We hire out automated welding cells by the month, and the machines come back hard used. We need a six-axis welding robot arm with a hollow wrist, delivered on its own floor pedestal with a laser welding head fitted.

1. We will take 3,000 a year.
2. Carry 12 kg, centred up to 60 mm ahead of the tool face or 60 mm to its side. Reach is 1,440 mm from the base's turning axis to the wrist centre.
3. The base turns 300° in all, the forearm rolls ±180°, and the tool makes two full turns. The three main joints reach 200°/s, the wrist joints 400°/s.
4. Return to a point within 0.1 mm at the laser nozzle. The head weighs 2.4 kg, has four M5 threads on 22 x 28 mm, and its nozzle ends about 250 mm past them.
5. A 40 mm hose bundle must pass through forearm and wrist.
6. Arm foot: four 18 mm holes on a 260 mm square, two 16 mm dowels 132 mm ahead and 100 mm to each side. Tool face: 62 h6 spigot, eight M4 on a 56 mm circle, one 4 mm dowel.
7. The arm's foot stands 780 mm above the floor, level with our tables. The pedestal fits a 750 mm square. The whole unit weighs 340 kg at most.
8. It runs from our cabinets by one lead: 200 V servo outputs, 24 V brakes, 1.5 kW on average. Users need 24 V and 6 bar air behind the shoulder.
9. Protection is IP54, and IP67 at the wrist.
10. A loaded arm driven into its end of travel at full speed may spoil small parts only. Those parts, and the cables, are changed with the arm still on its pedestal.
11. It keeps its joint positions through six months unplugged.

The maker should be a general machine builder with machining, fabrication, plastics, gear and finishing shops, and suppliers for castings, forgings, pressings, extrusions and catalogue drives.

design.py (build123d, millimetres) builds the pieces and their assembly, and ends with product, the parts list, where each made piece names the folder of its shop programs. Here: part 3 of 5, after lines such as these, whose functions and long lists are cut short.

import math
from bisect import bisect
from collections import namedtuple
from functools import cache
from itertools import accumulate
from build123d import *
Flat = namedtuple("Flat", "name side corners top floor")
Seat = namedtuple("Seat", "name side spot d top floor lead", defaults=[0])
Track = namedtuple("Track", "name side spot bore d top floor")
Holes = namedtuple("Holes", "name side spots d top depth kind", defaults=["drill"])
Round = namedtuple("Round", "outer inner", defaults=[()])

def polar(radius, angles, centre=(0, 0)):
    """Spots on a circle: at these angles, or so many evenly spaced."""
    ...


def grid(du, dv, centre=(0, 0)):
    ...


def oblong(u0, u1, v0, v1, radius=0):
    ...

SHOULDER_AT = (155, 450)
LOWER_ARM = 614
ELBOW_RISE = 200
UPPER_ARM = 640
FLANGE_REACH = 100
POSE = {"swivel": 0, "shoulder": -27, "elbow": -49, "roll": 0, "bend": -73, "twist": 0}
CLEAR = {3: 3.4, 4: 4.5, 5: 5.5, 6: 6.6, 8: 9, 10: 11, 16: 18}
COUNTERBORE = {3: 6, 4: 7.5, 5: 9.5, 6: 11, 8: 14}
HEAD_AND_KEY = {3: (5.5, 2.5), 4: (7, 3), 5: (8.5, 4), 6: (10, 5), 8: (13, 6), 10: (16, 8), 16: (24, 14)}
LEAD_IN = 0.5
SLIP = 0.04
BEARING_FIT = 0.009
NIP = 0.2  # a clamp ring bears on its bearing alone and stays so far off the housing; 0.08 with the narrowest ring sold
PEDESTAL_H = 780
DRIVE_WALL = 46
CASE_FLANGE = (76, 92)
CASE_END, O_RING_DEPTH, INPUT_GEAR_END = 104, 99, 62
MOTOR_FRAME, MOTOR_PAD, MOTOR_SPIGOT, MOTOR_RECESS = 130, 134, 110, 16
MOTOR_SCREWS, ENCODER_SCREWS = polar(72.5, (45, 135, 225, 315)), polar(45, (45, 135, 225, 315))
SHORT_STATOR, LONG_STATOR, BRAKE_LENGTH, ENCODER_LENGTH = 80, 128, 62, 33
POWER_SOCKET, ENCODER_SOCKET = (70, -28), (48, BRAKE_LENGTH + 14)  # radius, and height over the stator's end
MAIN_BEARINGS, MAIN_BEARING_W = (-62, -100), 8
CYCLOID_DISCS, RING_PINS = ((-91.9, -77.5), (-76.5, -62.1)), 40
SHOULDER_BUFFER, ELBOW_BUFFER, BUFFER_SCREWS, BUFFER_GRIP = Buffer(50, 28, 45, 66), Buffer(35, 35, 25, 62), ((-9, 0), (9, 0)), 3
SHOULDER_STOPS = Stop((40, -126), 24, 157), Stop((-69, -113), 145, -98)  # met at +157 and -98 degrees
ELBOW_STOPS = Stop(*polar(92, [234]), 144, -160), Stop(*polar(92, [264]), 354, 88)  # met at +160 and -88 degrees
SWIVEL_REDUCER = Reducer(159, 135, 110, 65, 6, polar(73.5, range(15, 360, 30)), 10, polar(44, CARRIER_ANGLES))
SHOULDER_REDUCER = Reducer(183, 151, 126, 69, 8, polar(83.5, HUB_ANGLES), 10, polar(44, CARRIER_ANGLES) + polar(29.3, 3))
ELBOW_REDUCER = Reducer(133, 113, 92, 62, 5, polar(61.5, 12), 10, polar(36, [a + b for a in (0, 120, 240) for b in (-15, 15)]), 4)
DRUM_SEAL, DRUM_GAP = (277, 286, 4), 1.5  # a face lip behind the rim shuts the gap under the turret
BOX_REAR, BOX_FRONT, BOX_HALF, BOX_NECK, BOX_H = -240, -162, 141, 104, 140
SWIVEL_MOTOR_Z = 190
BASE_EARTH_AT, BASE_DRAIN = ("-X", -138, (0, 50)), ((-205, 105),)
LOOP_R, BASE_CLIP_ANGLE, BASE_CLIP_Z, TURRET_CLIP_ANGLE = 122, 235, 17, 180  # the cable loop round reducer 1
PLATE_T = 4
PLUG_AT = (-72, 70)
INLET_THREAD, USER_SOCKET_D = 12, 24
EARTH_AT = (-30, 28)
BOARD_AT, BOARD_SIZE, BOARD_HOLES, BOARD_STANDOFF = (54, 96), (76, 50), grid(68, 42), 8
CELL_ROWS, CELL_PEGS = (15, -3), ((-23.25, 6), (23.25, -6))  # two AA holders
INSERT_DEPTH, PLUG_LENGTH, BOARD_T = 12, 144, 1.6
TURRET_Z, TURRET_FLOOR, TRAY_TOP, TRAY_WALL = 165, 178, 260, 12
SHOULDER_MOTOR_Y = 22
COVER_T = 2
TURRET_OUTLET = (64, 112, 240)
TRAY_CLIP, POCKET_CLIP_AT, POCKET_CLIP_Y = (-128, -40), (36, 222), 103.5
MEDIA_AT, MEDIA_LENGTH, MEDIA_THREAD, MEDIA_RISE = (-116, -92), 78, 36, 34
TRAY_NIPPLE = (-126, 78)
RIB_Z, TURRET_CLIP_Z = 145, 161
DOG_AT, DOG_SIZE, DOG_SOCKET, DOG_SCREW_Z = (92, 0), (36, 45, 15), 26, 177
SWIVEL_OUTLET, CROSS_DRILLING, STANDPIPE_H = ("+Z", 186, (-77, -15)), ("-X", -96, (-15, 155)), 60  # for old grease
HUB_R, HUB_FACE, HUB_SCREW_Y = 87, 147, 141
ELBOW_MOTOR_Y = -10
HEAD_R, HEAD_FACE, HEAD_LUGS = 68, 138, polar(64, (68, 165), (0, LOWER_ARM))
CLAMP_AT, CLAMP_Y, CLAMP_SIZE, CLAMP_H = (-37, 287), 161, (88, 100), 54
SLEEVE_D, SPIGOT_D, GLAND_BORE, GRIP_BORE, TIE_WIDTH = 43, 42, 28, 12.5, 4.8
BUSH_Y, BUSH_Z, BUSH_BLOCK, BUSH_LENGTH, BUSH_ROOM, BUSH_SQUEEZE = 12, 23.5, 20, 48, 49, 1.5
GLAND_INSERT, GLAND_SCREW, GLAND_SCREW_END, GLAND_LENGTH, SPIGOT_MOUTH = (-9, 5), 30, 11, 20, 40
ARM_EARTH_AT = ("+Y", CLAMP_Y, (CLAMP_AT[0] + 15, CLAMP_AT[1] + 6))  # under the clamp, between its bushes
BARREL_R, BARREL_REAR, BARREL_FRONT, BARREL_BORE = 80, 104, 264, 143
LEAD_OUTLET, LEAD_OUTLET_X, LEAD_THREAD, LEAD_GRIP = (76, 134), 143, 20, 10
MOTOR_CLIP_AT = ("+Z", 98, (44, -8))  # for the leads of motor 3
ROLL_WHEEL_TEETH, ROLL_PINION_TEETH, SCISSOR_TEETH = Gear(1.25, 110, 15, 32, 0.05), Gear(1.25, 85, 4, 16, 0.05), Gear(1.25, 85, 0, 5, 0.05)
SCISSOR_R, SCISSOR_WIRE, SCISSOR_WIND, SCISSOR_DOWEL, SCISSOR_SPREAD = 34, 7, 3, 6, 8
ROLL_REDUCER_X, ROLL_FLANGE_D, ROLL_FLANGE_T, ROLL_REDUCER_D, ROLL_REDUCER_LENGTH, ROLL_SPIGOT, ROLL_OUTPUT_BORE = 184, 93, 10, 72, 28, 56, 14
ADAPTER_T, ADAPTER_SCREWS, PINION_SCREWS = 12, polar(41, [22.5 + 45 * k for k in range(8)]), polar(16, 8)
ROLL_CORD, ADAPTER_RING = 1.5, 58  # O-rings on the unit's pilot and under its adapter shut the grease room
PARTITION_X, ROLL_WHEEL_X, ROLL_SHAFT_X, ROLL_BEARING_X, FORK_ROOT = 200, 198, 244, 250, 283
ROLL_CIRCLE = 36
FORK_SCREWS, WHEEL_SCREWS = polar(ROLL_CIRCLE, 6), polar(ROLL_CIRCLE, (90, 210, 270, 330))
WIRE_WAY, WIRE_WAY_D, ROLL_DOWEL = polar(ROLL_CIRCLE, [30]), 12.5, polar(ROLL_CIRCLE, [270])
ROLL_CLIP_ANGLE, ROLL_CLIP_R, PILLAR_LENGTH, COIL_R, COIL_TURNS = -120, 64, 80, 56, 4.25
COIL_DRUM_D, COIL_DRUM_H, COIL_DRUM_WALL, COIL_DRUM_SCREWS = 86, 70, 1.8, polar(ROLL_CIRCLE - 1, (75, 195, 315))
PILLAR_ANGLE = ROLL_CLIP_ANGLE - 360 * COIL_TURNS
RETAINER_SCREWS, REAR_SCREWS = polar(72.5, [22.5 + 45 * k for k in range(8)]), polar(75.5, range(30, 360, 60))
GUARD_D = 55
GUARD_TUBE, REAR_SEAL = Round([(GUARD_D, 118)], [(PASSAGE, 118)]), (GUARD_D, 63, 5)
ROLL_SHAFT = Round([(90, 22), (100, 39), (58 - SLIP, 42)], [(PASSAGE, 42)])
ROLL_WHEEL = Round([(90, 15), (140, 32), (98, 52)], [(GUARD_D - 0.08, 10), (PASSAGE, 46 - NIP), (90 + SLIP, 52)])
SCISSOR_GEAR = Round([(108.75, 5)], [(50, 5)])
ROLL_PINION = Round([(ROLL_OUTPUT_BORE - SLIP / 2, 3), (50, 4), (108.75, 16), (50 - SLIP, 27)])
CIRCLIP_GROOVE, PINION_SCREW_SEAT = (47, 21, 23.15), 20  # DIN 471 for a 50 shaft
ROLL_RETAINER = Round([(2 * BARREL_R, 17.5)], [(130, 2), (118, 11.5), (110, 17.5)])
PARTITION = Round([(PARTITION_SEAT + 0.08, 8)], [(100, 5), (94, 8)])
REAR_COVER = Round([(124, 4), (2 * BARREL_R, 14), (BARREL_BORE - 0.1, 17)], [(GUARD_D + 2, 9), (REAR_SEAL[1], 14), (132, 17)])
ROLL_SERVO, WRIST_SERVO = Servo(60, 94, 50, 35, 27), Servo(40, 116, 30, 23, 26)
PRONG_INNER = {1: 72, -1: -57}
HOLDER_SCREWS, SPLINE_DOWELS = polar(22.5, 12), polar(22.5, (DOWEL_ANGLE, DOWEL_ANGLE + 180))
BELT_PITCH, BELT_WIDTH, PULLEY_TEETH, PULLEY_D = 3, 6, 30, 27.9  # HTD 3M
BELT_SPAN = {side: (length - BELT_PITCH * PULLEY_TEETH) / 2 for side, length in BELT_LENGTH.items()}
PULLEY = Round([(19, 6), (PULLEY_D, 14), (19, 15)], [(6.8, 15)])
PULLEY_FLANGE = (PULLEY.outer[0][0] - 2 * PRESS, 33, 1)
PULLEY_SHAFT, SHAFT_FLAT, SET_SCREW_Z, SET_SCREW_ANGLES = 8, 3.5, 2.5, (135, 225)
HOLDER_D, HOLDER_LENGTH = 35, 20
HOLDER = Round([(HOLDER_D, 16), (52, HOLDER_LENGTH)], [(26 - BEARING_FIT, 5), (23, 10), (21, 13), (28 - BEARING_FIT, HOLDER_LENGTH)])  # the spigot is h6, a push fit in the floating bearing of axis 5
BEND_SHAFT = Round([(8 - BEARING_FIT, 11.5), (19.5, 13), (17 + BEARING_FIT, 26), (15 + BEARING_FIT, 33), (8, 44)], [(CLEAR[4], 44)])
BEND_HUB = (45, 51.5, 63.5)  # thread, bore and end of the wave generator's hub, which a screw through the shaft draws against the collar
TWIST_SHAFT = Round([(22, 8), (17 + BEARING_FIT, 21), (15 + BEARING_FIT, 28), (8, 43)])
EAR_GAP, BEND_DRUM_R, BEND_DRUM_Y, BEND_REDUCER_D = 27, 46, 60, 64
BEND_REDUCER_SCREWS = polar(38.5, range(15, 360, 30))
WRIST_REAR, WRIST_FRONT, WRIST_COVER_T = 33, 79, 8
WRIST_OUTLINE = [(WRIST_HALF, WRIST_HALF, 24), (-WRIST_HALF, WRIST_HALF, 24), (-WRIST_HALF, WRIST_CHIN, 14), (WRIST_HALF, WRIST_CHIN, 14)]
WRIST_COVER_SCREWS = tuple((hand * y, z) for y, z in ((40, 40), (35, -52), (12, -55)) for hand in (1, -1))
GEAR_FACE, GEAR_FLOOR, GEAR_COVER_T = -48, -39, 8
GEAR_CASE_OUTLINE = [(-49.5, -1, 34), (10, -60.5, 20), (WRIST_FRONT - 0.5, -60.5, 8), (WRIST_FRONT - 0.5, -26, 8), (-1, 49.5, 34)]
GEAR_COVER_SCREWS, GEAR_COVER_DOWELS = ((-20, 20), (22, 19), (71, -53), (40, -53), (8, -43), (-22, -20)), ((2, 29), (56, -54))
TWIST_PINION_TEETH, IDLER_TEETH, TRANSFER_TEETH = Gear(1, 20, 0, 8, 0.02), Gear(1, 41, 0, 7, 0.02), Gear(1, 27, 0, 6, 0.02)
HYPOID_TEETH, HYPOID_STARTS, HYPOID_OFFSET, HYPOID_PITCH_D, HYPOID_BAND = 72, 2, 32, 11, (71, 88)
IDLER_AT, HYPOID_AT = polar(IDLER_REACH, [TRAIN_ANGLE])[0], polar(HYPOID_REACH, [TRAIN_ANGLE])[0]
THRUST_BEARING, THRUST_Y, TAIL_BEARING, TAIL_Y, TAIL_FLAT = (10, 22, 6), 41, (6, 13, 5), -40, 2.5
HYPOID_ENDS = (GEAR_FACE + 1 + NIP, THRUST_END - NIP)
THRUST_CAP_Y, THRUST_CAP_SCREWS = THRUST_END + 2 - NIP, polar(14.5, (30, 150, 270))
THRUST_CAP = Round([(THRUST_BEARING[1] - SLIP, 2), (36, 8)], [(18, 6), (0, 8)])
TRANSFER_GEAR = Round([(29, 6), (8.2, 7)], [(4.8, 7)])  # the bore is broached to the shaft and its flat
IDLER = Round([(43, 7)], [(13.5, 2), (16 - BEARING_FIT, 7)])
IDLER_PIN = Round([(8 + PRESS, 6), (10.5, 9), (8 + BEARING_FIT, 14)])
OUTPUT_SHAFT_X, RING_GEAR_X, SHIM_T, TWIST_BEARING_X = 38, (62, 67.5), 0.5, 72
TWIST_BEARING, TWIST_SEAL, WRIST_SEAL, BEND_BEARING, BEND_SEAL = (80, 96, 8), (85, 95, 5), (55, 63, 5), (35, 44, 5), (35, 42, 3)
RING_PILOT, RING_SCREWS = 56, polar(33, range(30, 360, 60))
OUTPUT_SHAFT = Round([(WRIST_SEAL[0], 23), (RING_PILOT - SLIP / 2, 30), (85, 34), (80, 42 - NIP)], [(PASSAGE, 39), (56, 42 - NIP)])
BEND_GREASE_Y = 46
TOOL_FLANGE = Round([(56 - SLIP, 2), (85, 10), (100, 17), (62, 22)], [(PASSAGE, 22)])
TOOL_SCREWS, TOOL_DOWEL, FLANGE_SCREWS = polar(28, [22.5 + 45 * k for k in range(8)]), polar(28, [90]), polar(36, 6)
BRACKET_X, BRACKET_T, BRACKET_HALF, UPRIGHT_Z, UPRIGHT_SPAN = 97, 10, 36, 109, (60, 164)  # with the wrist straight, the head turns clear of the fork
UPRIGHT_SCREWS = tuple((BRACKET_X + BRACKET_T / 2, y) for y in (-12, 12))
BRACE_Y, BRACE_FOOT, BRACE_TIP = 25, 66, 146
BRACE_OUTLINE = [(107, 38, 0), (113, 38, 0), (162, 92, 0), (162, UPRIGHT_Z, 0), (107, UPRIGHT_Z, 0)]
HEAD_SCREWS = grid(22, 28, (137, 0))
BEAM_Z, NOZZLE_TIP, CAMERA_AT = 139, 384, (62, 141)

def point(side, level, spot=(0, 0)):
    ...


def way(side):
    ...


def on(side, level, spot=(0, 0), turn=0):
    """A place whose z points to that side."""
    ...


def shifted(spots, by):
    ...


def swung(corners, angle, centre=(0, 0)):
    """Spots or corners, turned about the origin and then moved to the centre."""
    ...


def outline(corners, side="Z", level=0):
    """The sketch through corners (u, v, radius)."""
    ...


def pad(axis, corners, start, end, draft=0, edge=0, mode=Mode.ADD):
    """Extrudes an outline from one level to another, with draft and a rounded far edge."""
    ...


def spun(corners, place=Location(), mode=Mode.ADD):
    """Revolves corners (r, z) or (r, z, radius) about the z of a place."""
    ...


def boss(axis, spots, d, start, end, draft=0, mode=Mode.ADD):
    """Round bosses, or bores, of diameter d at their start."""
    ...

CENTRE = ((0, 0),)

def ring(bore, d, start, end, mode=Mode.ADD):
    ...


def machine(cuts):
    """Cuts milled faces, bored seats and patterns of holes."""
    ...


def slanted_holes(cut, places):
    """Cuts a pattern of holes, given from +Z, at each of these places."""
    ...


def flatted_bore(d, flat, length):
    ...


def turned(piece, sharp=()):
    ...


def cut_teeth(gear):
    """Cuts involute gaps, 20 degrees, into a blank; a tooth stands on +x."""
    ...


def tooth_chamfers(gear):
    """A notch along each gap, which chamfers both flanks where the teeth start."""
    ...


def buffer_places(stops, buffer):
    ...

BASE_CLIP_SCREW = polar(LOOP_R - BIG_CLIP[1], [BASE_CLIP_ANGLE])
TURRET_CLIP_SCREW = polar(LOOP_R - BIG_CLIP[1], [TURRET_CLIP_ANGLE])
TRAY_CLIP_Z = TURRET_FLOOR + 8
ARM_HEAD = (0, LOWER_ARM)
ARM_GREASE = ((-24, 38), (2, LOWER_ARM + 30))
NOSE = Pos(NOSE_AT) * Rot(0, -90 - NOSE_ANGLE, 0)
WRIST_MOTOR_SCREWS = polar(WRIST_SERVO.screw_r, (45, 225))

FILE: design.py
@cache
def make_pulley_flange():
    bore, d, thickness = PULLEY_FLANGE
    with BuildPart() as part:
        with BuildSketch():
            Circle(d / 2)
            Circle(bore / 2, mode=Mode.SUBTRACT)
        extrude(amount=thickness)
    return part.part


# ================================================================ Milled plates
WRIST_COVER_CUTS = [
    Seat("seal seat", "+Z", (0, 0), TWIST_SEAL[1], WRIST_COVER_T, WRIST_COVER_T - TWIST_SEAL[2], LEAD_IN),
    Seat("neck way", "+Z", (0, 0), 91, WRIST_COVER_T - TWIST_SEAL[2], -0.5),
    Holes("screw heads", "+Z", WRIST_COVER_SCREWS, COUNTERBORE[4], WRIST_COVER_T, 4.5, "counterbore"),
    Holes("screws", "+Z", WRIST_COVER_SCREWS, CLEAR[4], WRIST_COVER_T - 4.5, 4),
    Seat("bearing pilot", "-Z", (0, 0), TWIST_BEARING[1] + SLIP, 0, 1),
]
GEAR_COVER_CUTS = [
    Seat("seal seat", "+Z", (0, 0), BEND_SEAL[1], GEAR_COVER_T, -0.5, 0.3),
    Seat("bearing seat", "-Z", (0, 0), BEND_BEARING[1] - BEARING_FIT, 0, BEND_BEARING[2], LEAD_IN),
    Holes("dowels", "-Z", GEAR_COVER_DOWELS, 4, 0, GEAR_COVER_T + 1, "ream"),
    Holes("room for the tail screw", "-Z", [HYPOID_AT], 12, 0, 4, "counterbore"),
    Holes("screw heads", "+Z", GEAR_COVER_SCREWS, COUNTERBORE[3], GEAR_COVER_T, 3.5, "counterbore"),
    Holes("screws", "+Z", GEAR_COVER_SCREWS, CLEAR[3], GEAR_COVER_T - 3.5, 5),
]
BRACKET_OUTLINE = [(-BRACKET_HALF, -BRACKET_HALF, 35), (BRACKET_HALF, -BRACKET_HALF, 35), (BRACKET_HALF, UPRIGHT_Z, 0), (-BRACKET_HALF, UPRIGHT_Z, 0)]
BRACE_FEET = ((-BRACE_Y, BRACE_FOOT), (BRACE_Y, BRACE_FOOT))
BRACKET_CUTS = [
    Seat("flange pilot", "-Z", (0, 0), TOOL_FLANGE.outer[-1][0] + SLIP, 0, FLANGE_REACH - BRACKET_X, LEAD_IN),
    Seat("passage", "-Z", (0, 0), 44, FLANGE_REACH - BRACKET_X, BRACKET_T + 0.5),
    Holes("flange screws", "-Z", TOOL_SCREWS, CLEAR[4], FLANGE_REACH - BRACKET_X, 7.5),
    Holes("dowel", "-Z", TOOL_DOWEL, 4.1, FLANGE_REACH - BRACKET_X, 7.5),
    Holes("brace screws", "-Z", BRACE_FEET, CLEAR[5], 0, BRACKET_T + 0.5),
]
UPRIGHT_OUTLINE = oblong(*UPRIGHT_SPAN, -BRACKET_HALF, BRACKET_HALF, 4)
UPRIGHT_FIXINGS = UPRIGHT_SCREWS + ((BRACE_TIP, -BRACE_Y), (BRACE_TIP, BRACE_Y))
UPRIGHT_CUTS = [
    Holes("bracket screw heads", "+Z", UPRIGHT_FIXINGS, COUNTERBORE[5], BRACKET_T, 5.5, "counterbore"),
    Holes("screws", "+Z", UPRIGHT_FIXINGS + HEAD_SCREWS, CLEAR[5], BRACKET_T, BRACKET_T + 0.5),
]
BRACE_CUTS = [
    Holes("foot screw", "-X", [(BRACE_FOOT, BRACKET_T / 2)], 5, BRACKET_X + BRACKET_T, 12, "tap"),
    Holes("upright screw", "+Y", [(BRACE_TIP, BRACKET_T / 2)], 5, UPRIGHT_Z, 13, "tap"),
]
BRACKET_EDGE_CUTS = [Holes("upright screws", "+Y", [(y, BRACKET_T / 2) for _, y in UPRIGHT_SCREWS], 5, UPRIGHT_Z, 13, "tap")]
DOG_OUTLINE = oblong(-DOG_SIZE[0] / 2, DOG_SIZE[0] / 2, -DOG_SIZE[1], 0, 1)
DOG_CUTS = [Holes("screw", "+Y", [(0, DOG_SIZE[2] / 2)], 6, 0, 12, "tap")]


def milled_plate(corners, thickness, cuts):
    with BuildPart() as part:
        extrude(outline(corners), thickness, dir=(0, 0, 1))
        machine(cuts)
    return part.part


def make_stop_dog():
    return milled_plate(DOG_OUTLINE, DOG_SIZE[2], DOG_CUTS)


def make_wrist_cover():
    return milled_plate(WRIST_OUTLINE, WRIST_COVER_T, WRIST_COVER_CUTS)


def make_gear_cover():
    return milled_plate(GEAR_CASE_OUTLINE, GEAR_COVER_T, GEAR_COVER_CUTS)


def make_head_bracket():
    return milled_plate(BRACKET_OUTLINE, BRACKET_T, BRACKET_CUTS + BRACKET_EDGE_CUTS)


def make_head_plate():
    return milled_plate(UPRIGHT_OUTLINE, BRACKET_T, UPRIGHT_CUTS)


@cache
def make_head_brace():
    return milled_plate(BRACE_OUTLINE, BRACKET_T, BRACE_CUTS)


# ================================================================ Turned pieces of axis 4
ROLL_MOTOR_SCREWS, PILLAR_AT = polar(ROLL_SERVO.screw_r, (45, 135, 225, 315)), polar(ROLL_CIRCLE, [PILLAR_ANGLE])
ROLL_ADAPTER = Round([(ROLL_FLANGE_D, ADAPTER_T)], [(ROLL_SPIGOT + SLIP / 2, 3.5), (ROLL_SERVO.spigot_d + SLIP / 2, ADAPTER_T)])
ADAPTER_CUTS = [
    Holes("motor screws", "+Z", ROLL_MOTOR_SCREWS, 5, ADAPTER_T, ADAPTER_T + 1.6, "tap"),
    Holes("housing screws", "+Z", ADAPTER_SCREWS, CLEAR[5], ADAPTER_T, ADAPTER_T + 0.5),
]
ROLL_SHAFT_CUTS = [
    Holes("fork screws", "+Z", FORK_SCREWS, CLEAR[6], 39, 39.5),
    Holes("wire way", "+Z", WIRE_WAY, WIRE_WAY_D, 39, 39.5),
    Holes("dowel", "+Z", ROLL_DOWEL, 6, 39, 10, "ream"),
    Holes("wheel screws", "-Z", WHEEL_SCREWS, 6, 0, 13, "tap"),
]
ROLL_WHEEL_CUTS = [
    Holes("screw heads", "-Z", FORK_SCREWS + WHEEL_SCREWS, COUNTERBORE[6], 0, 7, "counterbore"),
    Holes("screws", "-Z", FORK_SCREWS + WHEEL_SCREWS, CLEAR[6], 7, 39.5),
    Holes("wire way", "-Z", WIRE_WAY, WIRE_WAY_D, 0, 46.5),
    Holes("lightening holes", "-Z", polar(55.5, 20), 12, ROLL_WHEEL_TEETH.start, 17.5),
    Holes("clip pillar and drum screws", "-Z", PILLAR_AT + COIL_DRUM_SCREWS, 4, 0, 10, "tap"),
]
PINION_DOWEL_AT, SCISSOR_DOWEL_AT = polar(SCISSOR_R, (SCISSOR_SPREAD, -SCISSOR_SPREAD))
SPRING_FLOOR, PINION_END = ROLL_PINION_TEETH.end - SCISSOR_WIRE - 0.3, ROLL_PINION.outer[-1][1]

ROLL_PINION_CUTS = [
    Track("spring groove", "+Z", (0, 0), 2 * SCISSOR_R - SCISSOR_WIRE - 2.5, 2 * SCISSOR_R + SCISSOR_WIRE + 0.5, ROLL_PINION_TEETH.end, SPRING_FLOOR),
    Holes("screw heads", "+Z", PINION_SCREWS, COUNTERBORE[6], PINION_END, PINION_END - PINION_SCREW_SEAT, "counterbore"),
    Holes("screws", "+Z", PINION_SCREWS, CLEAR[6], PINION_SCREW_SEAT, PINION_SCREW_SEAT - 2),
    Holes("lightening holes", "+Z", polar(44, 20), 8, ROLL_PINION_TEETH.end, 12.5),
    Holes("dowel", "+Z", [PINION_DOWEL_AT], SCISSOR_DOWEL, SPRING_FLOOR, 6, "ream"),
]
# The pinion's dowel reaches into the wider hole, and keeps the spring wound until the wheel is pushed in
SCISSOR_CUTS = [Holes("dowel", "+Z", [SCISSOR_DOWEL_AT], SCISSOR_DOWEL, SCISSOR_TEETH.end, 6.5, "ream"), Holes("stop hole", "+Z", [PINION_DOWEL_AT], SCISSOR_DOWEL + 0.5, SCISSOR_TEETH.end, 5.5)]
SCISSOR_LEAD_IN = [tooth_chamfers(SCISSOR_TEETH)]  # on these chamfers the wheel's teeth wind it the rest of the way
SPRING_MOUTH = SCISSOR_SPREAD + math.degrees(math.asin(SCISSOR_DOWEL / 2 / SCISSOR_R))
ROLL_RETAINER_CUTS = [Holes("screw heads", "+Z", RETAINER_SCREWS, COUNTERBORE[5], 17.5, 6.5, "counterbore"), Holes("screws", "+Z", RETAINER_SCREWS, CLEAR[5], 11, 11.5, "counterbore")]
ROLL_CLIP_SCREW = polar(ROLL_CLIP_R, [ROLL_CLIP_ANGLE])
PARTITION_CUTS = [Holes("clip and puller screws", "-Z", polar(ROLL_CLIP_R, [ROLL_CLIP_ANGLE + a for a in (0, 120, 240)]), 4, 0, 5.1, "tap")]
RETAINER_RIM_CUTS = [Holes("gauge screws", "-X", [(y, 9) for y in (-10, 0, 10)], 4, -BARREL_R, 6, "tap")]
REAR_COVER_CUTS = [Holes("screws", "-Z", REAR_SCREWS, CLEAR[4], 4, 10.5), Holes("feeder screws", "-Z", polar(44, (45, 135, 225, 315)), 6, 0, 9, "tap")]


def make_roll_shaft():
    with BuildPart() as part:
        turned(ROLL_SHAFT)
        machine(ROLL_SHAFT_CUTS)
    return part.part


def make_roll_wheel():
    with BuildPart() as part:
        turned(ROLL_WHEEL)
        machine(ROLL_WHEEL_CUTS)
        cut_teeth(ROLL_WHEEL_TEETH)
    return part.part


def coil_drum_body(wall=0):
    r = COIL_DRUM_D / 2 - wall
    with BuildPart() as part:
        spun([(0, wall), (r, wall, COIL_DRUM_WALL + 0.8 - wall), (r + 1.3, COIL_DRUM_H), (0, COIL_DRUM_H)])
    return part.part


def make_coil_drum():
    """It turns with the wheel, and keeps the coil off the pillar and off its own return leg, which run inside it."""
    with BuildPart() as part:
        add(coil_drum_body())
        add(coil_drum_body(COIL_DRUM_WALL), mode=Mode.SUBTRACT)
        boss("Z", CENTRE, GUARD_D + 1, 0, COIL_DRUM_WALL, mode=Mode.SUBTRACT)
        for (u, v), width in ((*WIRE_WAY, WIRE_WAY_D), (*PILLAR_AT, 9)):
            notch = oblong(0, COIL_DRUM_D / 2 - COIL_DRUM_WALL - 0.2, -width / 2, width / 2, width / 2 - 0.5)
            pad("Z", swung(notch, math.degrees(math.atan2(v, -u))), 0, 2 * COIL_DRUM_WALL, mode=Mode.SUBTRACT)
        boss("Z", [(-u, v) for u, v in COIL_DRUM_SCREWS], CLEAR[4], 0, COIL_DRUM_WALL, mode=Mode.SUBTRACT)
    return part.part


def make_roll_pinion():
    with BuildPart() as part:
        turned(ROLL_PINION)
        ring(CIRCLIP_GROOVE[0], 60, *CIRCLIP_GROOVE[1:], Mode.SUBTRACT)
        machine(ROLL_PINION_CUTS)
        cut_teeth(ROLL_PINION_TEETH)
    return part.part


def make_scissor_gear():
    with BuildPart() as part:
        turned(SCISSOR_GEAR)
        machine(SCISSOR_CUTS)
        cut_teeth(SCISSOR_TEETH)
        machine(SCISSOR_LEAD_IN)
    return part.part


def make_scissor_spring():
    with BuildPart() as part:
        with BuildSketch(Plane.XZ):
            with Locations((SCISSOR_R, 0)):
                Circle(SCISSOR_WIRE / 2)
        revolve(axis=Axis.Z, revolution_arc=360 - 2 * SPRING_MOUTH)
    return part.part


def make_roll_adapter():
    with BuildPart() as part:
        turned(ROLL_ADAPTER)
        machine(ADAPTER_CUTS)
    return part.part


def make_roll_retainer():
    with BuildPart() as part:
        turned(ROLL_RETAINER)
        machine(ROLL_RETAINER_CUTS + RETAINER_RIM_CUTS)
    return part.part


def make_partition():
    with BuildPart() as part:
        turned(PARTITION)
        machine(PARTITION_CUTS)
    return part.part


def make_rear_cover():
    with BuildPart() as part:
        turned(REAR_COVER)
        machine(REAR_COVER_CUTS)
    return part.part


def make_guard_tube():
    with BuildPart() as part:
        turned(GUARD_TUBE)
    return part.part


# ================================================================ Turned pieces of axes 5 and 6
HOLDER_CUTS = [Holes("screws", "+Z", HOLDER_SCREWS, CLEAR[3], HOLDER_LENGTH, 4.5)]
BEND_SHAFT_CUTS = [Flat("wave generator flat", "+X", oblong(-12, 12, -6, 11, 3.5), 4, SHAFT_FLAT), Flat("pulley flat", "+X", oblong(-12, 12, 33, 50, 3.5), 4, SHAFT_FLAT)]
TWIST_SHAFT_CUTS = [Flat("pulley flat", "+X", oblong(-12, 12, 28, 49, 3.5), 4, SHAFT_FLAT)]
SET_SCREW_TAP = Holes("set screw", "+Z", CENTRE, 3, PULLEY.outer[0][0] / 2, 7, "tap")
SET_SCREW_WAYS = [Rot(0, 0, angle) * on("+X", 0, (0, SET_SCREW_Z)) for angle in SET_SCREW_ANGLES]
THRUST_CAP_CUTS = [Holes("screws", "+Z", [(u, -v) for u, v in THRUST_CAP_SCREWS], CLEAR[3], 8, 6.5)]
RING_SCREW_SEAT = 37
OUTPUT_SHAFT_CUTS = [
    Holes("flange screws", "+Z", FLANGE_SCREWS, 4, 42 - NIP, 8, "tap"),
    Holes("ring screw heads", "+Z", RING_SCREWS, COUNTERBORE[4], 42, 42 - RING_SCREW_SEAT, "counterbore"),
    Holes("ring screws", "+Z", RING_SCREWS, CLEAR[4], RING_SCREW_SEAT, 7.5),
]
TOOL_FLANGE_CUTS = [
    Holes("tool screws", "+Z", TOOL_SCREWS, 4, 22, 8, "tap"),
    Holes("tool dowel", "+Z", TOOL_DOWEL, 4, 22, 7, "ream"),
    Holes("screw heads", "+Z", FLANGE_SCREWS, COUNTERBORE[4], 17, 6, "counterbore"),
    Holes("screws", "+Z", FLANGE_SCREWS, CLEAR[4], 11, 9.5),
]


@cache
def make_shaft_holder():
    with BuildPart() as part:
        turned(HOLDER)
        machine(HOLDER_CUTS)
    return part.part


def make_bend_shaft():
    with BuildPart() as part:
        turned(BEND_SHAFT, sharp=[CLEAR[4]])
        machine(BEND_SHAFT_CUTS)
    return part.part


def make_twist_pinion():
    with BuildPart() as part:
        turned(TWIST_SHAFT)
        machine(TWIST_SHAFT_CUTS)
        cut_teeth(TWIST_PINION_TEETH)
    return part.part


PULLEY_GROOVE_R, PULLEY_GROOVE_D = PULLEY_D / 2 - 0.35, 1.9  # HTD 3M grooves, 1.3 deep


@cache
def make_pulley():
    with BuildPart() as part:
        turned(PULLEY._replace(inner=()), sharp=[PULLEY_D])
        flatted_bore(PULLEY_SHAFT, SHAFT_FLAT, PULLEY.outer[-1][1])
        with BuildSketch():
            with PolarLocations(PULLEY_GROOVE_R + 1, PULLEY_TEETH):
                SlotCenterToCenter(2, PULLEY_GROOVE_D)
        extrude(amount=15, mode=Mode.SUBTRACT)
        slanted_holes(SET_SCREW_TAP, SET_SCREW_WAYS)
    return part.part


def make_idler_gear():
    with BuildPart() as part:
        turned(IDLER)
        cut_teeth(IDLER_TEETH)
    return part.part


def make_idler_pin():
    with BuildPart() as part:
        turned(IDLER_PIN)
    return part.part


def make_transfer_gear():
    with BuildPart() as part:
        turned(TRANSFER_GEAR._replace(inner=()))
        flatted_bore(TAIL_BEARING[0], TAIL_FLAT, TRANSFER_GEAR.outer[-1][1])
        cut_teeth(TRANSFER_TEETH)
    return part.part


def make_thrust_cap():
    with BuildPart() as part:
        turned(THRUST_CAP, sharp=[THRUST_CAP.inner[0][0]])
        machine(THRUST_CAP_CUTS)
    return part.part


def make_output_shaft():
    with BuildPart() as part:
        turned(OUTPUT_SHAFT)
        machine(OUTPUT_SHAFT_CUTS)
    return part.part


def make_tool_flange():
    with BuildPart() as part:
        turned(TOOL_FLANGE)
        machine(TOOL_FLANGE_CUTS)
    return part.part


# ================================================================ Bought: standard parts
def hexagon(across_flats, start, end, mode=Mode.ADD):
    pad("Z", [(*p, 0) for p in polar(across_flats / math.sqrt(3), 6)], start, end, mode=mode)


@cache
def make_cap_screw(d, length):
    head, key = HEAD_AND_KEY[d]
    with BuildPart() as part:
        spun([(0, -length), (d / 2 - 0.4, -length), (d / 2, 0.4 - length), (d / 2, 0), (head / 2, 0), (head / 2, 0.9 * d), (head / 2 - 0.1 * d, d), (0, d)])
        hexagon(key, 0.45 * d, d, Mode.SUBTRACT)
    return part.part


@cache
def make_set_screw(d, length):
    """A set screw, or a plug that lies flush."""
    with BuildPart() as part:
        boss("Z", CENTRE, d, 0, -length)
        hexagon(d / 2, -d / 2, 0, Mode.SUBTRACT)
    return part.part


@cache
def make_ring(bore, d, width):
    """A washer, standoff or dowel."""
    with BuildPart() as part:
        ring(bore, d, 0, width)
    return part.part


@cache
def make_inner_ring(bore, d, width):
    with BuildPart() as part:
        ring(bore, bore + 0.32 * (d - bore), 0, width)
    return part.part


@cache
def make_outer_ring(bore, d, width):
    with BuildPart() as part:
        ring(bore + 0.68 * (d - bore), d, 0, width)
        ring(bore + 0.32 * (d - bore) + 0.06, d - 1, 0.3, width - 0.3)  # rolling elements and seals
    return part.part


@cache
def make_lip_seal(bore, d, width):
    r, out = bore / 2 - 0.15, d / 2 + 0.1
    with BuildPart() as part:
        spun([(r + 0.6, 0), (out, 0), (out, width), (out - 1.3, width), (out - 1.3, 1.3), (r + 1.8, 1.3), (r + 1.8, width - 0.6), (r, width - 0.6), (r, width - 2)])
    return part.part


@cache
def make_o_ring(bore, cord):
    with BuildPart() as part:
        Torus((bore + cord) / 2, cord / 2)
    return part.part


@cache
def make_key():
    with BuildPart() as part:
        pad("X", oblong(-3, 3, -37, -12, 2.9), 6, 12)
    return part.part


@cache
def make_buffer(buffer):
    with BuildPart() as part:
        pad("Z", [(*corner, 2) for corner in grid(buffer.length, buffer.width)], 0, buffer.height, 0, 1.5)
        boss("Z", BUFFER_SCREWS, CLEAR[6], 0, BUFFER_GRIP, mode=Mode.SUBTRACT)
        boss("Z", BUFFER_SCREWS, COUNTERBORE[6], BUFFER_GRIP, buffer.height, mode=Mode.SUBTRACT)
    return part.part


@cache
def make_grease_plug():
    with BuildPart() as part:
        spun([(0, -8), (5, -8), (5, 0), (7, 0), (7, 3, 0.6), (0, 3)])
        hexagon(5, -2, 3, Mode.SUBTRACT)
    return part.part


def make_standpipe():
    with BuildPart() as part:
        hexagon(13, 0, STANDPIPE_H)
        boss("Z", CENTRE, 10, 0, -8)
        boss("Z", CENTRE, 10, STANDPIPE_H, STANDPIPE_H - 10, mode=Mode.SUBTRACT)
        Hole(3)
    return part.part


def make_grease_union():
    with BuildPart() as part:
        spun([(2, -8), (5, -8), (5, 0), (7, 0), (7, 16, 1), (2, 16)])
        hexagon(4, 6, 16, Mode.SUBTRACT)
    return part.part


def make_circlip():
    with BuildPart() as part:
        ring(CIRCLIP_GROOVE[0], 57, 0, 2)
        pad("Z", oblong(-30, 0, -2, 2), 0, 2, mode=Mode.SUBTRACT)
    return part.part


def make_drum_seal():
    r, out, width = DRUM_SEAL[0] / 2, DRUM_SEAL[1] / 2 + 0.1, DRUM_SEAL[2]
    tip = width + DRUM_GAP + 0.2
    with BuildPart() as part:
        spun([(r, 0), (out, 0), (out, width - 1), (r + 1.4, width - 1), (r + 3.4, tip), (r + 2.4, tip), (r, width - 1)])
    return part.part


@cache
def make_end_cap(d, depth, rim=0):
    with BuildPart() as part:
        ring(d - 5, d, -depth, 0)
        boss("Z", CENTRE, d, -2, 0)
        if rim:
            spun([(0, 0), (d / 2 + rim, 0), (d / 2 + rim, 2.5, 1), (0, 2.5)])
    return part.part


# ================================================================ Bought: cable fittings
@cache
def make_cable_clip(bundle, reach, screw):
    """A cushioned P-clip: its screw stands on the origin, its loop lies along y."""
    half = screw + 0.5
    with BuildPart() as part:
        pad("Z", oblong(-half, reach, -half, half, 2), 0, 2)
        boss("Y", [(reach, bundle / 2 + 1.5)], bundle + 2.6, -half, half)
        boss("Y", [(reach, bundle / 2 + 1.5)], bundle, -half, half, mode=Mode.SUBTRACT)
        Hole(CLEAR[screw] / 2)
    return part.part


def make_clip_pillar():
    with BuildPart() as part:
        boss("Z", CENTRE, 8, 0, PILLAR_LENGTH - 6)
        hexagon(7, PILLAR_LENGTH - 6, PILLAR_LENGTH)
        boss("Z", CENTRE, 4, 0, -8)
        boss("Z", CENTRE, 4, PILLAR_LENGTH, PILLAR_LENGTH - 9, mode=Mode.SUBTRACT)
    return part.part


@cache
def make_sleeve_gland():
    with BuildPart() as part:
        spun([(0, -11), (18, -11), (18, 0), (SPIGOT_D / 2, 0), (SPIGOT_D / 2, GLAND_LENGTH), (SPIGOT_MOUTH / 2, GLAND_LENGTH, 0.8), (17.5, GLAND_SCREW_END), (0, GLAND_SCREW_END)])
        pad("Z", [(*p, 3) for p in polar(27, 8)], 0, 4)
        for d, start in ((GLAND_BORE - 3, -11), (GLAND_BORE, GLAND_INSERT[0]), (GLAND_SCREW, GLAND_INSERT[1] - 3)):
            boss("Z", CENTRE, d, start, GLAND_SCREW_END, mode=Mode.SUBTRACT)
    return part.part


@cache
def make_gland_screw():
    with BuildPart() as part:
        spun([(10, GLAND_INSERT[1]), (GLAND_SCREW / 2, GLAND_INSERT[1]), (GLAND_SCREW / 2, GLAND_SCREW_END), (10, GLAND_SCREW_END, 3)])
        pad("Z", oblong(-GLAND_SCREW, GLAND_SCREW, -2, 2), GLAND_SCREW_END - 2, GLAND_SCREW_END, mode=Mode.SUBTRACT)
    return part.part


def make_lead_gland():
    with BuildPart() as part:
        spun([(0, -9), (LEAD_THREAD / 2, -9), (LEAD_THREAD / 2, 9), (11.5, 9), (11.5, 25, 5), (0, 25)])
        hexagon(24, 0, 4)
        hexagon(24, 9, 18)
        Hole(LEAD_GRIP / 2)
    return part.part


@cache
def make_sleeve_tie():
    with BuildPart() as part:
        ring(SPIGOT_D, SPIGOT_D + 3, 0, TIE_WIDTH)
        pad("Z", oblong(SPIGOT_D / 2 + 0.5, SPIGOT_D / 2 + 6, -4, 4, 1), -1, TIE_WIDTH + 1)
    return part.part


@cache
def make_air_union(grip):
    with BuildPart() as part:
        boss("Z", CENTRE, INLET_THREAD, -grip - 12, 20)
        hexagon(17, 0, 15)
        Hole(2)
    return part.part


@cache
def make_panel_nut(d, across_flats):
    with BuildPart() as part:
        hexagon(across_flats, 0, 5)
        Hole(d / 2)
    return part.part


@cache
def make_round_socket(shank):
    """A panel socket under its screw cap."""
    with BuildPart() as part:
        spun([(0, -14), (shank / 2, -14), (shank / 2, 0), (20, 0), (20, 3), (16, 3), (16, 6), (19, 6), (19, 19, 3), (0, 19)])
        boss("Z", polar(19.6, 18), 2.6, 6, 19, mode=Mode.SUBTRACT)
    return part.part


def make_base_socket():
    with BuildPart() as part:
        pad("Z", oblong(-22.5, 22.5, -58, 58, 5), 0, 4)
        pad("Z", oblong(-21.5, 21.5, -46.5, 46.5, 5), 4, 27)
        pad("Z", oblong(-17, 17, -39, 39, 2), 0, 27, mode=Mode.SUBTRACT)
        boss("Z", grid(32, 103), CLEAR[4], 0, 4, mode=Mode.SUBTRACT)
        # Locking lever
        for x in (-24, 21.5):
            pad("X", [(-12, 8, 5), (20, 8, 5), (76, 22, 3), (76, 48, 3), (40, 30, 12), (14, 50, 6), (-12, 50, 6)], x, x + 2.5)
        pad("Y", oblong(-23, 23, 25, 43), 73, 75.5)
    return part.part


def make_socket_insert():
    with BuildPart() as part:
        pad("Z", oblong(-17, 17, -39, 39, 2), -INSERT_DEPTH, 27)
    return part.part


def make_supply_plug():
    with BuildPart() as part:
        loft([outline(oblong(-21.5, 21.5, -h, h, 6), "Z", z) for h, z in ((46.5, 27), (45, 56), (28, 92))], ruled=True)
        hexagon(41, 92, 101)
        boss("Z", CENTRE, 36, 101, PLUG_LENGTH)
        hexagon(41, 107, 124)
        pad("Z", oblong(-18, 18, -25, 25, 8), 129, 139)
        boss("X", ((-15, 134), (15, 134)), 7, -21, 21)  # screws of the cable clamp
        pad("X", oblong(-19, 19, 54, 80, 4), -22.5, 22.5)  # raised panels
    return part.part


def make_battery_board():
    with BuildPart() as part:
        with BuildSketch():
            Rectangle(*BOARD_SIZE)
            with Locations(*BOARD_HOLES):
                Circle(1.6, mode=Mode.SUBTRACT)
            with Locations(*(peg for y in CELL_ROWS for peg in shifted(CELL_PEGS, (0, y)))):
                Circle(1.32, mode=Mode.SUBTRACT)
        extrude(amount=BOARD_T)
    return part.part


# ================================================================ Bought: motors. z = 0 is the flange, the shaft points to -z
def octagon(across, corner, radius=2):
    a, b = across / 2, across / 2 - corner
    return [(u, v, radius) for u, v in ((a, -b), (a, b), (b, a), (-b, a), (-a, b), (-a, -b), (-b, -a), (b, -a))]


@cache
def make_main_stator(length):
    reach, rise = POWER_SOCKET
    with BuildPart() as part:
        pad("Z", octagon(MOTOR_FRAME, 15, 5), 0, 12)
        pad("Z", octagon(122, 29, 6), 12, length)
        boss("Z", CENTRE, MOTOR_SPIGOT, 0, -5)
        for v in (-22, 22):
            pad("Z", oblong(-65, 65, v - 3, v + 3, 2), 12, length - 8)
            pad("Z", oblong(v - 3, v + 3, -65, 65, 2), 12, length - 8)
        pad("X", oblong(-18, 18, length + rise - 18, length + rise + 18, 4), 55, 66, 0, 2)
        boss("X", [(0, length + rise)], 25, 66, reach)
        boss("Z", MOTOR_SCREWS, CLEAR[8], 0, 12, mode=Mode.SUBTRACT)
        # Bearing bores, end windings and air gap
        spun([(0, -5), (12.55, -5), (12.55, 12), (50, 12), (50, 20), (35.5, 20), (35.5, length - 18), (50, length - 18), (50, length - 10), (12.55, length - 10), (12.55, length), (0, length)], mode=Mode.SUBTRACT)
    return part.part


@cache
def make_main_rotor(length):
    with BuildPart() as part:
        boss("Z", CENTRE, 19, -40, -6)
        boss("Z", CENTRE, 25, -6, length + BRAKE_LENGTH + 2)
        boss("Z", CENTRE, 70, 20, length - 18)  # magnets
        boss("Z", CENTRE, 84, length + 8, length + 13)  # brake disc
        boss("Z", CENTRE, 48, length + BRAKE_LENGTH + 2, length + BRAKE_LENGTH + 4)  # code disc
        pad("X", oblong(-3, 3, -37, -12, 2.9), 6, 12, mode=Mode.SUBTRACT)
        boss("Z", CENTRE, 5, -40, -26, mode=Mode.SUBTRACT)
    return part.part


@cache
def make_main_brake():
    with BuildPart() as part:
        spun([(0, 0), (63, 0), (63, 32, 3), (56, 32), (56, BRAKE_LENGTH, 5), (0, BRAKE_LENGTH)])
        for v in (-27, -18, -9, 0, 9, 18, 27):
            reach = math.sqrt(70**2 - v**2)
            pad("Z", oblong(-reach, reach, v - 2, v + 2), 1, 29)
            pad("Z", oblong(v - 2, v + 2, -reach, reach), 1, 29)
        Hole(13)
        boss("Z", CENTRE, 88, 7.8, 13.2, mode=Mode.SUBTRACT)
        ring(56, 88, 20, 44, Mode.SUBTRACT)  # coil
        boss("Z", polar(34, 3), 8, 13, 21, mode=Mode.SUBTRACT)
        add([Pos(*spot, BRAKE_LENGTH) * make_cap_screw(5, 8) for spot in ENCODER_SCREWS])
    return part.part


@cache
def make_main_encoder():
    reach, rise = ENCODER_SOCKET[0], ENCODER_SOCKET[1] - BRAKE_LENGTH
    with BuildPart() as part:
        pad("Z", octagon(86, 22, 8), 0, ENCODER_LENGTH, 9, 2)
        boss("Z", ENCODER_SCREWS, 13, 0, ENCODER_LENGTH, mode=Mode.SUBTRACT)
        boss("X", [(0, rise)], 19, 30, reach)
        boss("Z", CENTRE, 58, 0, 24, mode=Mode.SUBTRACT)
        ring(20, 58, 6, 7.6)  # read head and its board
    return part.part


def shaft_of(servo):
    """Diameter and flat."""
    return (14, 6) if servo is ROLL_SERVO else (PULLEY_SHAFT, SHAFT_FLAT)


def servo_sockets(servo):
    """Places of the encoder and the power socket on the encoder cap. Motor 4 stands in the open and has sealed round ones."""
    if servo is ROLL_SERVO:
        return [on("+Y", servo.frame / 2 + 0.5, (x, servo.length - 11), turn) for x, turn in ((11, 0), (-11, 90))]
    return [on("+Z", servo.length, (0, y)) for y in (7, -7)]


@cache
def make_small_stator(servo):
    half, end, d = servo.frame / 2, servo.length - 46, shaft_of(servo)[0]
    with BuildPart() as part:
        pad("Z", oblong(-half, half, -half, half, 3), 0, 6)
        pad("Z", octagon(servo.frame, 0.3 * servo.frame), 6, end)
        boss("Z", CENTRE, servo.spigot_d, 0, -2.5)
        Hole(d / 2 + 0.04)
        boss("Z", CENTRE, 0.55 * servo.frame + 1, 9, end - 5, mode=Mode.SUBTRACT)
        boss("Z", *((ROLL_MOTOR_SCREWS, CLEAR[5]) if servo is ROLL_SERVO else (WRIST_MOTOR_SCREWS, 3)), 0, 6, mode=Mode.SUBTRACT)
    return part.part


@cache
def make_small_rotor(servo):
    end, (d, flat) = servo.length - 46, shaft_of(servo)
    with BuildPart() as part:
        boss("Z", CENTRE, d, -servo.shaft, end + 27)
        boss("Z", CENTRE, 0.55 * servo.frame, 10, end - 6)  # magnets
        boss("Z", CENTRE, 0.7 * servo.frame, end + 4, end + 7)  # brake disc
        boss("Z", CENTRE, 26, end + 27, end + 28)  # code disc
        pad("Z", oblong(flat, d, -d, d), -servo.shaft, -8, mode=Mode.SUBTRACT)
    return part.part


@cache
def make_small_brake(servo):
    end = servo.length - 46
    with BuildPart() as part:
        pad("Z", octagon(servo.frame - 1, 0.3 * servo.frame), end, end + 24)
        boss("Z", CENTRE, shaft_of(servo)[0] + 1, end, end + 24, mode=Mode.SUBTRACT)
        boss("Z", CENTRE, 0.7 * servo.frame + 2, end + 3.8, end + 7.2, mode=Mode.SUBTRACT)
    return part.part


@cache
def make_small_encoder(servo):
    start = servo.length - 22
    with BuildPart() as part:
        if servo is ROLL_SERVO:
            pad("Z", [(*corner, 4) for corner in grid(servo.frame, servo.frame)], start, servo.length, 0, 1.5)
            for socket in servo_sockets(servo):
                spun(oblong(0, 8, -4, 0), socket)
            boss("Z", ROLL_MOTOR_SCREWS, 13, start, servo.length, mode=Mode.SUBTRACT)
        else:
            pad("Z", octagon(servo.frame, 0.3 * servo.frame, 3), start, servo.length, 0, 1.5)
            for socket, width in zip(servo_sockets(servo), (13.4, 10.4)):
                with Locations(socket):
                    Box(width, 7.4, 13, mode=Mode.SUBTRACT)
        boss("Z", CENTRE, 30, start, start + 10, mode=Mode.SUBTRACT)
    return part.part


# ================================================================ Bought: reducers; their teeth are not drawn
@cache
def make_reducer_case(reducer):
    tapped = reducer is SHOULDER_REDUCER
    top, bottom = MAIN_BEARINGS[0] + MAIN_BEARING_W, MAIN_BEARINGS[1]
    with BuildPart() as part:
        ring(reducer.carrier_d + 1, reducer.body_d, -CASE_END, -DRIVE_WALL - 4)
        ring(reducer.carrier_d + 1, reducer.flange_d, -CASE_FLANGE[1], -CASE_FLANGE[0])
        ring(0, reducer.carrier_d + 12, bottom, top, Mode.SUBTRACT)
        ring(reducer.body_d - 3.2, reducer.body_d + 1, -O_RING_DEPTH - 1.4, -O_RING_DEPTH + 1.4, Mode.SUBTRACT)
        boss("Z", reducer.case_spots, reducer.case_screw if tapped else CLEAR[reducer.case_screw], -CASE_FLANGE[1], -CASE_FLANGE[0], mode=Mode.SUBTRACT)
    return part.part


def spur_wheel_d(reducer):
    return reducer.carrier_d / 2 - 12.5


def crank_spots(reducer):
    return polar(11.3 + spur_wheel_d(reducer) / 2, (60, 180, 300))


@cache
def make_crankshaft(reducer):
    """A spur wheel and two opposed eccentrics"""
    with BuildPart() as part:
        boss("Z", CENTRE, 14, -DRIVE_WALL - 3, 3 - DRIVE_WALL - reducer.length)
        boss("Z", CENTRE, spur_wheel_d(reducer), -DRIVE_WALL - 6, -DRIVE_WALL - 14)
        for throw, (start, end) in zip((1.3, -1.3), CYCLOID_DISCS):
            boss("Z", [(throw, 0)], 17, start + 0.5, end - 0.5)
    return part.part


@cache
def make_reducer_carrier(reducer):
    """The shaft with its two cycloid discs"""
    cranks = crank_spots(reducer)
    with BuildPart() as part:
        boss("Z", CENTRE, reducer.carrier_d, -DRIVE_WALL, -DRIVE_WALL - reducer.length)
        for start, end in CYCLOID_DISCS:
            boss("Z", CENTRE, reducer.carrier_d + 11, start, end)
        boss("Z", CENTRE, 28, -DRIVE_WALL, -DRIVE_WALL - reducer.length, mode=Mode.SUBTRACT)
        boss("Z", cranks, spur_wheel_d(reducer) + 0.6, -DRIVE_WALL, -DRIVE_WALL - 14.5, mode=Mode.SUBTRACT)
        boss("Z", cranks, 14.06, -DRIVE_WALL, -DRIVE_WALL - reducer.length, mode=Mode.SUBTRACT)
        boss("Z", cranks, 19.8, CYCLOID_DISCS[0][0], CYCLOID_DISCS[1][1], mode=Mode.SUBTRACT)
        boss("Z", reducer.carrier_spots, reducer.carrier_screw, -DRIVE_WALL, -DRIVE_WALL - 19, mode=Mode.SUBTRACT)
    return part.part


@cache
def make_input_gear():
    with BuildPart() as part:
        spun([(9.5, -6), (15, -6), (15, -42), (13, -45), (11, -45), (11, -INPUT_GEAR_END), (2.75, -INPUT_GEAR_END), (2.75, -41), (9.5, -41)])
        pad("Z", oblong(0, 12.3, -3, 3), -6, -39, mode=Mode.SUBTRACT)
    return part.part


def wave_generator(d, start, end, shaft):
    bore, flat = shaft
    with BuildPart() as part:
        with BuildSketch(Plane.XY.offset(end - 10)):
            Ellipse(d / 2, d / 2 - 0.5)
        extrude(amount=7)
        boss("Z", CENTRE, bore + 9, start, end)
        boss("Z", CENTRE, bore, start, end, mode=Mode.SUBTRACT)
        pad("Z", oblong(flat + 0.02, bore / 2 + 1, -bore / 3, bore / 3), start, end)
    return part.part


ROLL_HUB_Z = -10  # the wave generator's set screw


def make_roll_reducer_case():
    back, front, flange, pilot, spigot = -ROLL_FLANGE_T, ROLL_REDUCER_LENGTH - 1, ROLL_FLANGE_D / 2, ROLL_REDUCER_D / 2, ROLL_SPIGOT / 2
    with BuildPart() as part:
        spun([(25.3, back - 3), (spigot, back - 3), (spigot, back), (flange, back), (flange, 0), (pilot, 0), (pilot, front, 0.5), (27.5, front),
              (27.5, 22.05), (31, 22.05), (31, 13.95), (27.5, 13.95), (27.5, 1), (25.3, 1)])
        ring(ADAPTER_RING - 0.8, ADAPTER_RING + 3.4, back, back + 1.15, Mode.SUBTRACT)
        boss("Z", ADAPTER_SCREWS, CLEAR[5], back, 0, mode=Mode.SUBTRACT)
    return part.part


def make_roll_flexspline():
    end, bore = ROLL_REDUCER_LENGTH, ROLL_OUTPUT_BORE / 2
    with BuildPart() as part:
        spun([(0, 14), (24.5, 14), (24.5, -9), (25, -9), (25, 14), (30.95, 14), (30.95, 22), (27, 22), (27, end), (bore, end), (bore, end - 5), (0, end - 5)])
        boss("Z", PINION_SCREWS, 6, end, end - 9.5, mode=Mode.SUBTRACT)
    return part.part


def make_roll_wave_generator():
    with BuildPart() as part:
        add(wave_generator(48.5, ROLL_HUB_Z - 4, 4, shaft_of(ROLL_SERVO)))
        boss("X", [(0, ROLL_HUB_Z)], 3, 0, 12, mode=Mode.SUBTRACT)
    return part.part


def make_bend_flexspline():
    face = BEND_DRUM_Y
    with BuildPart() as part:
        spun([(0, 35), (32, 35), (32, face), (45, face), (45, 71), (28, 71), (28, 68.05), (31, 68.05), (31, 61.95), (28, 61.95), (28, 40), (20.5, 40), (20.5, 61), (20, 61), (20, 40), (0, 40)])
        for hand in (1, -1):
            boss("Y", [(0, BEND_GREASE_Y)], 4, hand * 27, hand * 33, mode=Mode.SUBTRACT)
        boss("Z", BEND_REDUCER_SCREWS, CLEAR[3], face, 71, mode=Mode.SUBTRACT)
        boss("Z", BEND_REDUCER_SCREWS, COUNTERBORE[3], face + 5, 71, mode=Mode.SUBTRACT)
    return part.part


def make_bend_circular_spline():
    face = PRONG_INNER[1]
    with BuildPart() as part:
        spun([(20.8, 52), (27.5, 52), (27.5, 62), (30.95, 62), (30.95, 68), (27.5, 68), (27.5, face), (HOLDER_D / 2 + 0.01, face), (HOLDER_D / 2 + 0.01, 62), (20.8, 62)])
        boss("Z", HOLDER_SCREWS, 3, face, face - 8.5, mode=Mode.SUBTRACT)
        boss("Z", [(u, -v) for u, v in SPLINE_DOWELS], 4, face, face - 8.5, mode=Mode.SUBTRACT)
    return part.part


def make_bend_wave_generator():
    start, floor, end = BEND_HUB
    with BuildPart() as part:
        add(wave_generator(39.5, floor, end, shaft_of(WRIST_SERVO)))
        boss("Z", CENTRE, 9, end - 1, end, mode=Mode.SUBTRACT)
        ring(4, 14, start, floor)
    return part.part


def make_hypoid_pinion():
    """Drawn to its pitch cylinder; z is the wrist's y."""
    (tail, end), shoulder = HYPOID_ENDS, TAIL_Y + TAIL_BEARING[2]
    with BuildPart() as part:
        for d, start, stop in ((TAIL_BEARING[0], tail, shoulder), (8, shoulder, 13), (HYPOID_PITCH_D, 13, THRUST_Y - 3), (13, THRUST_Y - 3, THRUST_Y), (THRUST_BEARING[0], THRUST_Y, end)):
            boss("Z", CENTRE, d, start, stop)
        pad("Z", oblong(TAIL_FLAT, 5, -5, 5), tail, TAIL_Y + 0.3, mode=Mode.SUBTRACT)
        boss("Z", CENTRE, 3, tail, tail + 9, mode=Mode.SUBTRACT)
        boss("Z", CENTRE, 4, end, end - 11, mode=Mode.SUBTRACT)
    return part.part


def make_ring_gear():
    """Drawn to its pitch plane; z is the flange's x."""
    (web, back), pitch = RING_GEAR_X, HYPOID_AT[0] + HYPOID_PITCH_D / 2 + 0.01
    with BuildPart() as part:
        ring(RING_PILOT, HYPOID_BAND[1], web, back)
        ring(*HYPOID_BAND, pitch, web)
        boss("Z", RING_SCREWS, 4, web, back, mode=Mode.SUBTRACT)
    return part.part


def make_belt(side):
    with BuildPart() as part:
        with BuildSketch():
            with Locations((BELT_SPAN[side] / 2, 0)):
                SlotCenterToCenter(BELT_SPAN[side], PULLEY_D + 2.6)
                SlotCenterToCenter(BELT_SPAN[side], PULLEY_D, mode=Mode.SUBTRACT)  # teeth left off
        extrude(amount=BELT_WIDTH / 2, both=True)
    return part.part


# ================================================================ Bought: laser welding head, in the flange's frame
BEAM = on("+X", 0, (0, BEAM_Z))


def make_head_body():
    back = UPRIGHT_Z + BRACKET_T
    mirror_cover = on("+Z", 141.5, (140, 66), math.degrees(math.atan2(48, 52))) * on("+X", 0)
    heads = [*pattern(mirror_cover, "+Z", 2, grid(54, 27)), *pattern(Location(), "-Z", 121, ((112, 84), (112, 36), (156, 36))),
             *pattern(Location(), "-Z", 93, [(236, y) for y in (-14, -5, 5, 14)]),
             *(on(side, 29 * way(side), (235, z)) for side in ("+Y", "-Y") for z in (129, 141, 153))]
    with BuildPart() as part:
        pad("X", oblong(-25, 25, back, 160, 3), 20, 166)
        pad("X", oblong(-29, 29, back + 1, 163, 3), 166, 243, 0, 2)
        pad("X", oblong(-24, 24, 93, back + 1, 3), 167, 246, 0, 2)  # cover-glass drawer
        for x in (192, 228):
            pad("Z", oblong(x, x + 1, 28, 30), back, 164, mode=Mode.SUBTRACT)
            pad("Z", oblong(x, x + 1, -30, -28), back, 164, mode=Mode.SUBTRACT)
        pad("Z", [(104, 20, 0), (104, 92, 3), (116, 92, 3), (164, 40, 3), (164, 20, 0)], 121, 162)  # camera mirror
        boss("X", [(8, 106)], 11, 246, 270)  # gas inlet
        pad("X", oblong(2, 14, 103, 120, 2), 258, 268)
        with Locations(mirror_cover):
            Box(63, 36, 4)
        for place in heads:
            spun([(1.2, 0), (2.75, 0), (2.75, 1.5, 0.8), (1.2, 1.5)], place)
        boss("Z", HEAD_SCREWS, 5, back, back + 12, mode=Mode.SUBTRACT)
        boss("X", [(0, BEAM_Z)], 26, 20, 243, mode=Mode.SUBTRACT)
    return part.part

def make_collimator():
    with BuildPart() as part:
        spun([(0, -62), (13, -62, 2), (13, -44), (16, -44), (16, -30), (14.5, -30), (14.5, -24), (17, -24), (17, 20), (12, 20), (12, -20), (0, -20)], BEAM)
    return part.part


def make_nozzle_tube():
    with BuildPart() as part:
        spun([(12, 243), (18, 243), (18, 272, 2), (14.5, 272), (14.5, 296), (13, 298), (13, 318), (11.5, 320), (10.5, 342), (4, 342)], BEAM)
    return part.part


def make_nozzle():
    with BuildPart() as part:
        spun([(4, 342), (8.5, 342), (8.5, 358), (6.5, 360), (6.5, 372), (3.5, NOZZLE_TIP), (2, NOZZLE_TIP)], BEAM)
    return part.part


def make_camera_lens():
    with BuildPart() as part:
        spun([(0, 54), (16, 54), (16, 62), (13, 62), (13, 92), (16, 92), (16, 104), (0, 104)], on("+X", 0, CAMERA_AT))
    return part.part


def make_camera():
    y, z = CAMERA_AT
    with BuildPart() as part:
        pad("X", oblong(y - 26, y + 26, z - 25, z + 33, 5), 0, 54, 0, 3)
        boss("X", [(y - 8, z - 8), (y + 8, z + 16)], 9, 0, -12)
    return part.part


# ================================================================ Places
BASE = Pos(0, 0, PEDESTAL_H) * Rot(0, 0, 180)
TURRET = BASE * Rot(0, 0, POSE["swivel"])
LOWER = TURRET * Pos(point("Y", 0, SHOULDER_AT)) * Rot(0, POSE["shoulder"], 0)
ELBOW = LOWER * Pos(0, 0, LOWER_ARM) * Rot(0, -POSE["elbow"], 0)
BARREL = ELBOW * Pos(0, 0, ELBOW_RISE)
UPPER = BARREL * Rot(POSE["roll"], 0, 0)
WRIST = UPPER * Pos(UPPER_ARM, 0, 0) * Rot(0, -POSE["bend"], 0)
FLANGE = WRIST * Rot(POSE["twist"], 0, 0)

# Axes 1 to 3: the motor and the carrier sit on one link, the reducer's case on the other
Drive = namedtuple("Drive", "reducer stator motor_body motor case_body case")
DRIVES = {
    "Swivel": Drive(SWIVEL_REDUCER, SHORT_STATOR, "turret", TURRET * on("+Z", SWIVEL_MOTOR_Z), "base", BASE * on("+Z", SWIVEL_MOTOR_Z)),
    "Shoulder": Drive(SHOULDER_REDUCER, LONG_STATOR, "turret", TURRET * on("-Y", SHOULDER_MOTOR_Y, SHOULDER_AT), "lower arm", LOWER * on("-Y", SHOULDER_MOTOR_Y)),
    "Elbow": Drive(ELBOW_REDUCER, SHORT_STATOR, "elbow", ELBOW * on("-Y", ELBOW_MOTOR_Y), "lower arm", LOWER * on("-Y", ELBOW_MOTOR_Y, ARM_HEAD)),
}
MOTOR = {name: DRIVES[name].motor * Rot(0, 0, turn) for name, turn in (("Swivel", -90), ("Shoulder", 180), ("Elbow", 90))}

PLATE_FACE = BOX_REAR - PLATE_T
PLUG = BASE * on("-X", PLATE_FACE, PLUG_AT)
EARTHS = {"Plate": BASE * on("+X", BOX_REAR, EARTH_AT), "Base": BASE * on(*BASE_EARTH_AT), "Arm": LOWER * on(*ARM_EARTH_AT)}
BOARD = BASE * on("+X", BOX_REAR + BOARD_STANDOFF, BOARD_AT)
MEDIA = TURRET * Pos(*MEDIA_AT, TRAY_TOP + COVER_T)
MEDIA_SOCKET = MEDIA * on("+Y", MEDIA_LENGTH / 2, (0, MEDIA_RISE))
AIR_OUTLET = TURRET * on("+Z", TRAY_TOP + COVER_T, TRAY_NIPPLE)
BASE_CLIP = BASE * on("+Z", BASE_CLIP_Z, BASE_CLIP_SCREW[0], BASE_CLIP_ANGLE)
TURRET_CLIP = TURRET * on("-Z", TURRET_CLIP_Z + 2, TURRET_CLIP_SCREW[0], -TURRET_CLIP_ANGLE)
LEAD_CLIP = TURRET * on("+Z", TRAY_CLIP_Z, TRAY_CLIP, 180)
POCKET_CLIP = TURRET * on("+Y", POCKET_CLIP_Y, POCKET_CLIP_AT, -90)
FIXED_CLIP = BARREL * on("-X", PARTITION_X, ROLL_CLIP_SCREW[0], 180 - ROLL_CLIP_ANGLE)
PILLAR = UPPER * on("-X", ROLL_WHEEL_X, PILLAR_AT[0], -PILLAR_ANGLE)
MOVING_CLIP = PILLAR * Pos(0, 0, PILLAR_LENGTH)
MOTOR_CLIP, LEAD_GLAND = ELBOW * on(*MOTOR_CLIP_AT), ELBOW * on("-X", LEAD_OUTLET_X, LEAD_OUTLET)
GLANDS = [TURRET * on("+X", TURRET_OUTLET[0], TURRET_OUTLET[1:]), ELBOW * NOSE]
CLAMP = LOWER * on("+Y", CLAMP_Y, CLAMP_AT)
BUSHES = [CLAMP * Rot(0, 0, turn) * on("-Y", -BUSH_Y, (0, BUSH_Z)) for turn in (180, 0)]
SLEEVE_TIES = [place * Pos(0, 0, length - 8) for places, length in ((GLANDS, GLAND_LENGTH), (BUSHES, BUSH_LENGTH)) for place in places]
BUFFERS = {"Shoulder": [LOWER * place for place in buffer_places(SHOULDER_STOPS, SHOULDER_BUFFER)], "Arm": [ELBOW * place for place in buffer_places(ELBOW_STOPS, ELBOW_BUFFER)]}
GREASE_INLETS = [LOWER * on("+Y", y, spot) for y, spot in zip((HUB_FACE + 3, HEAD_FACE + 2), ARM_GREASE)]
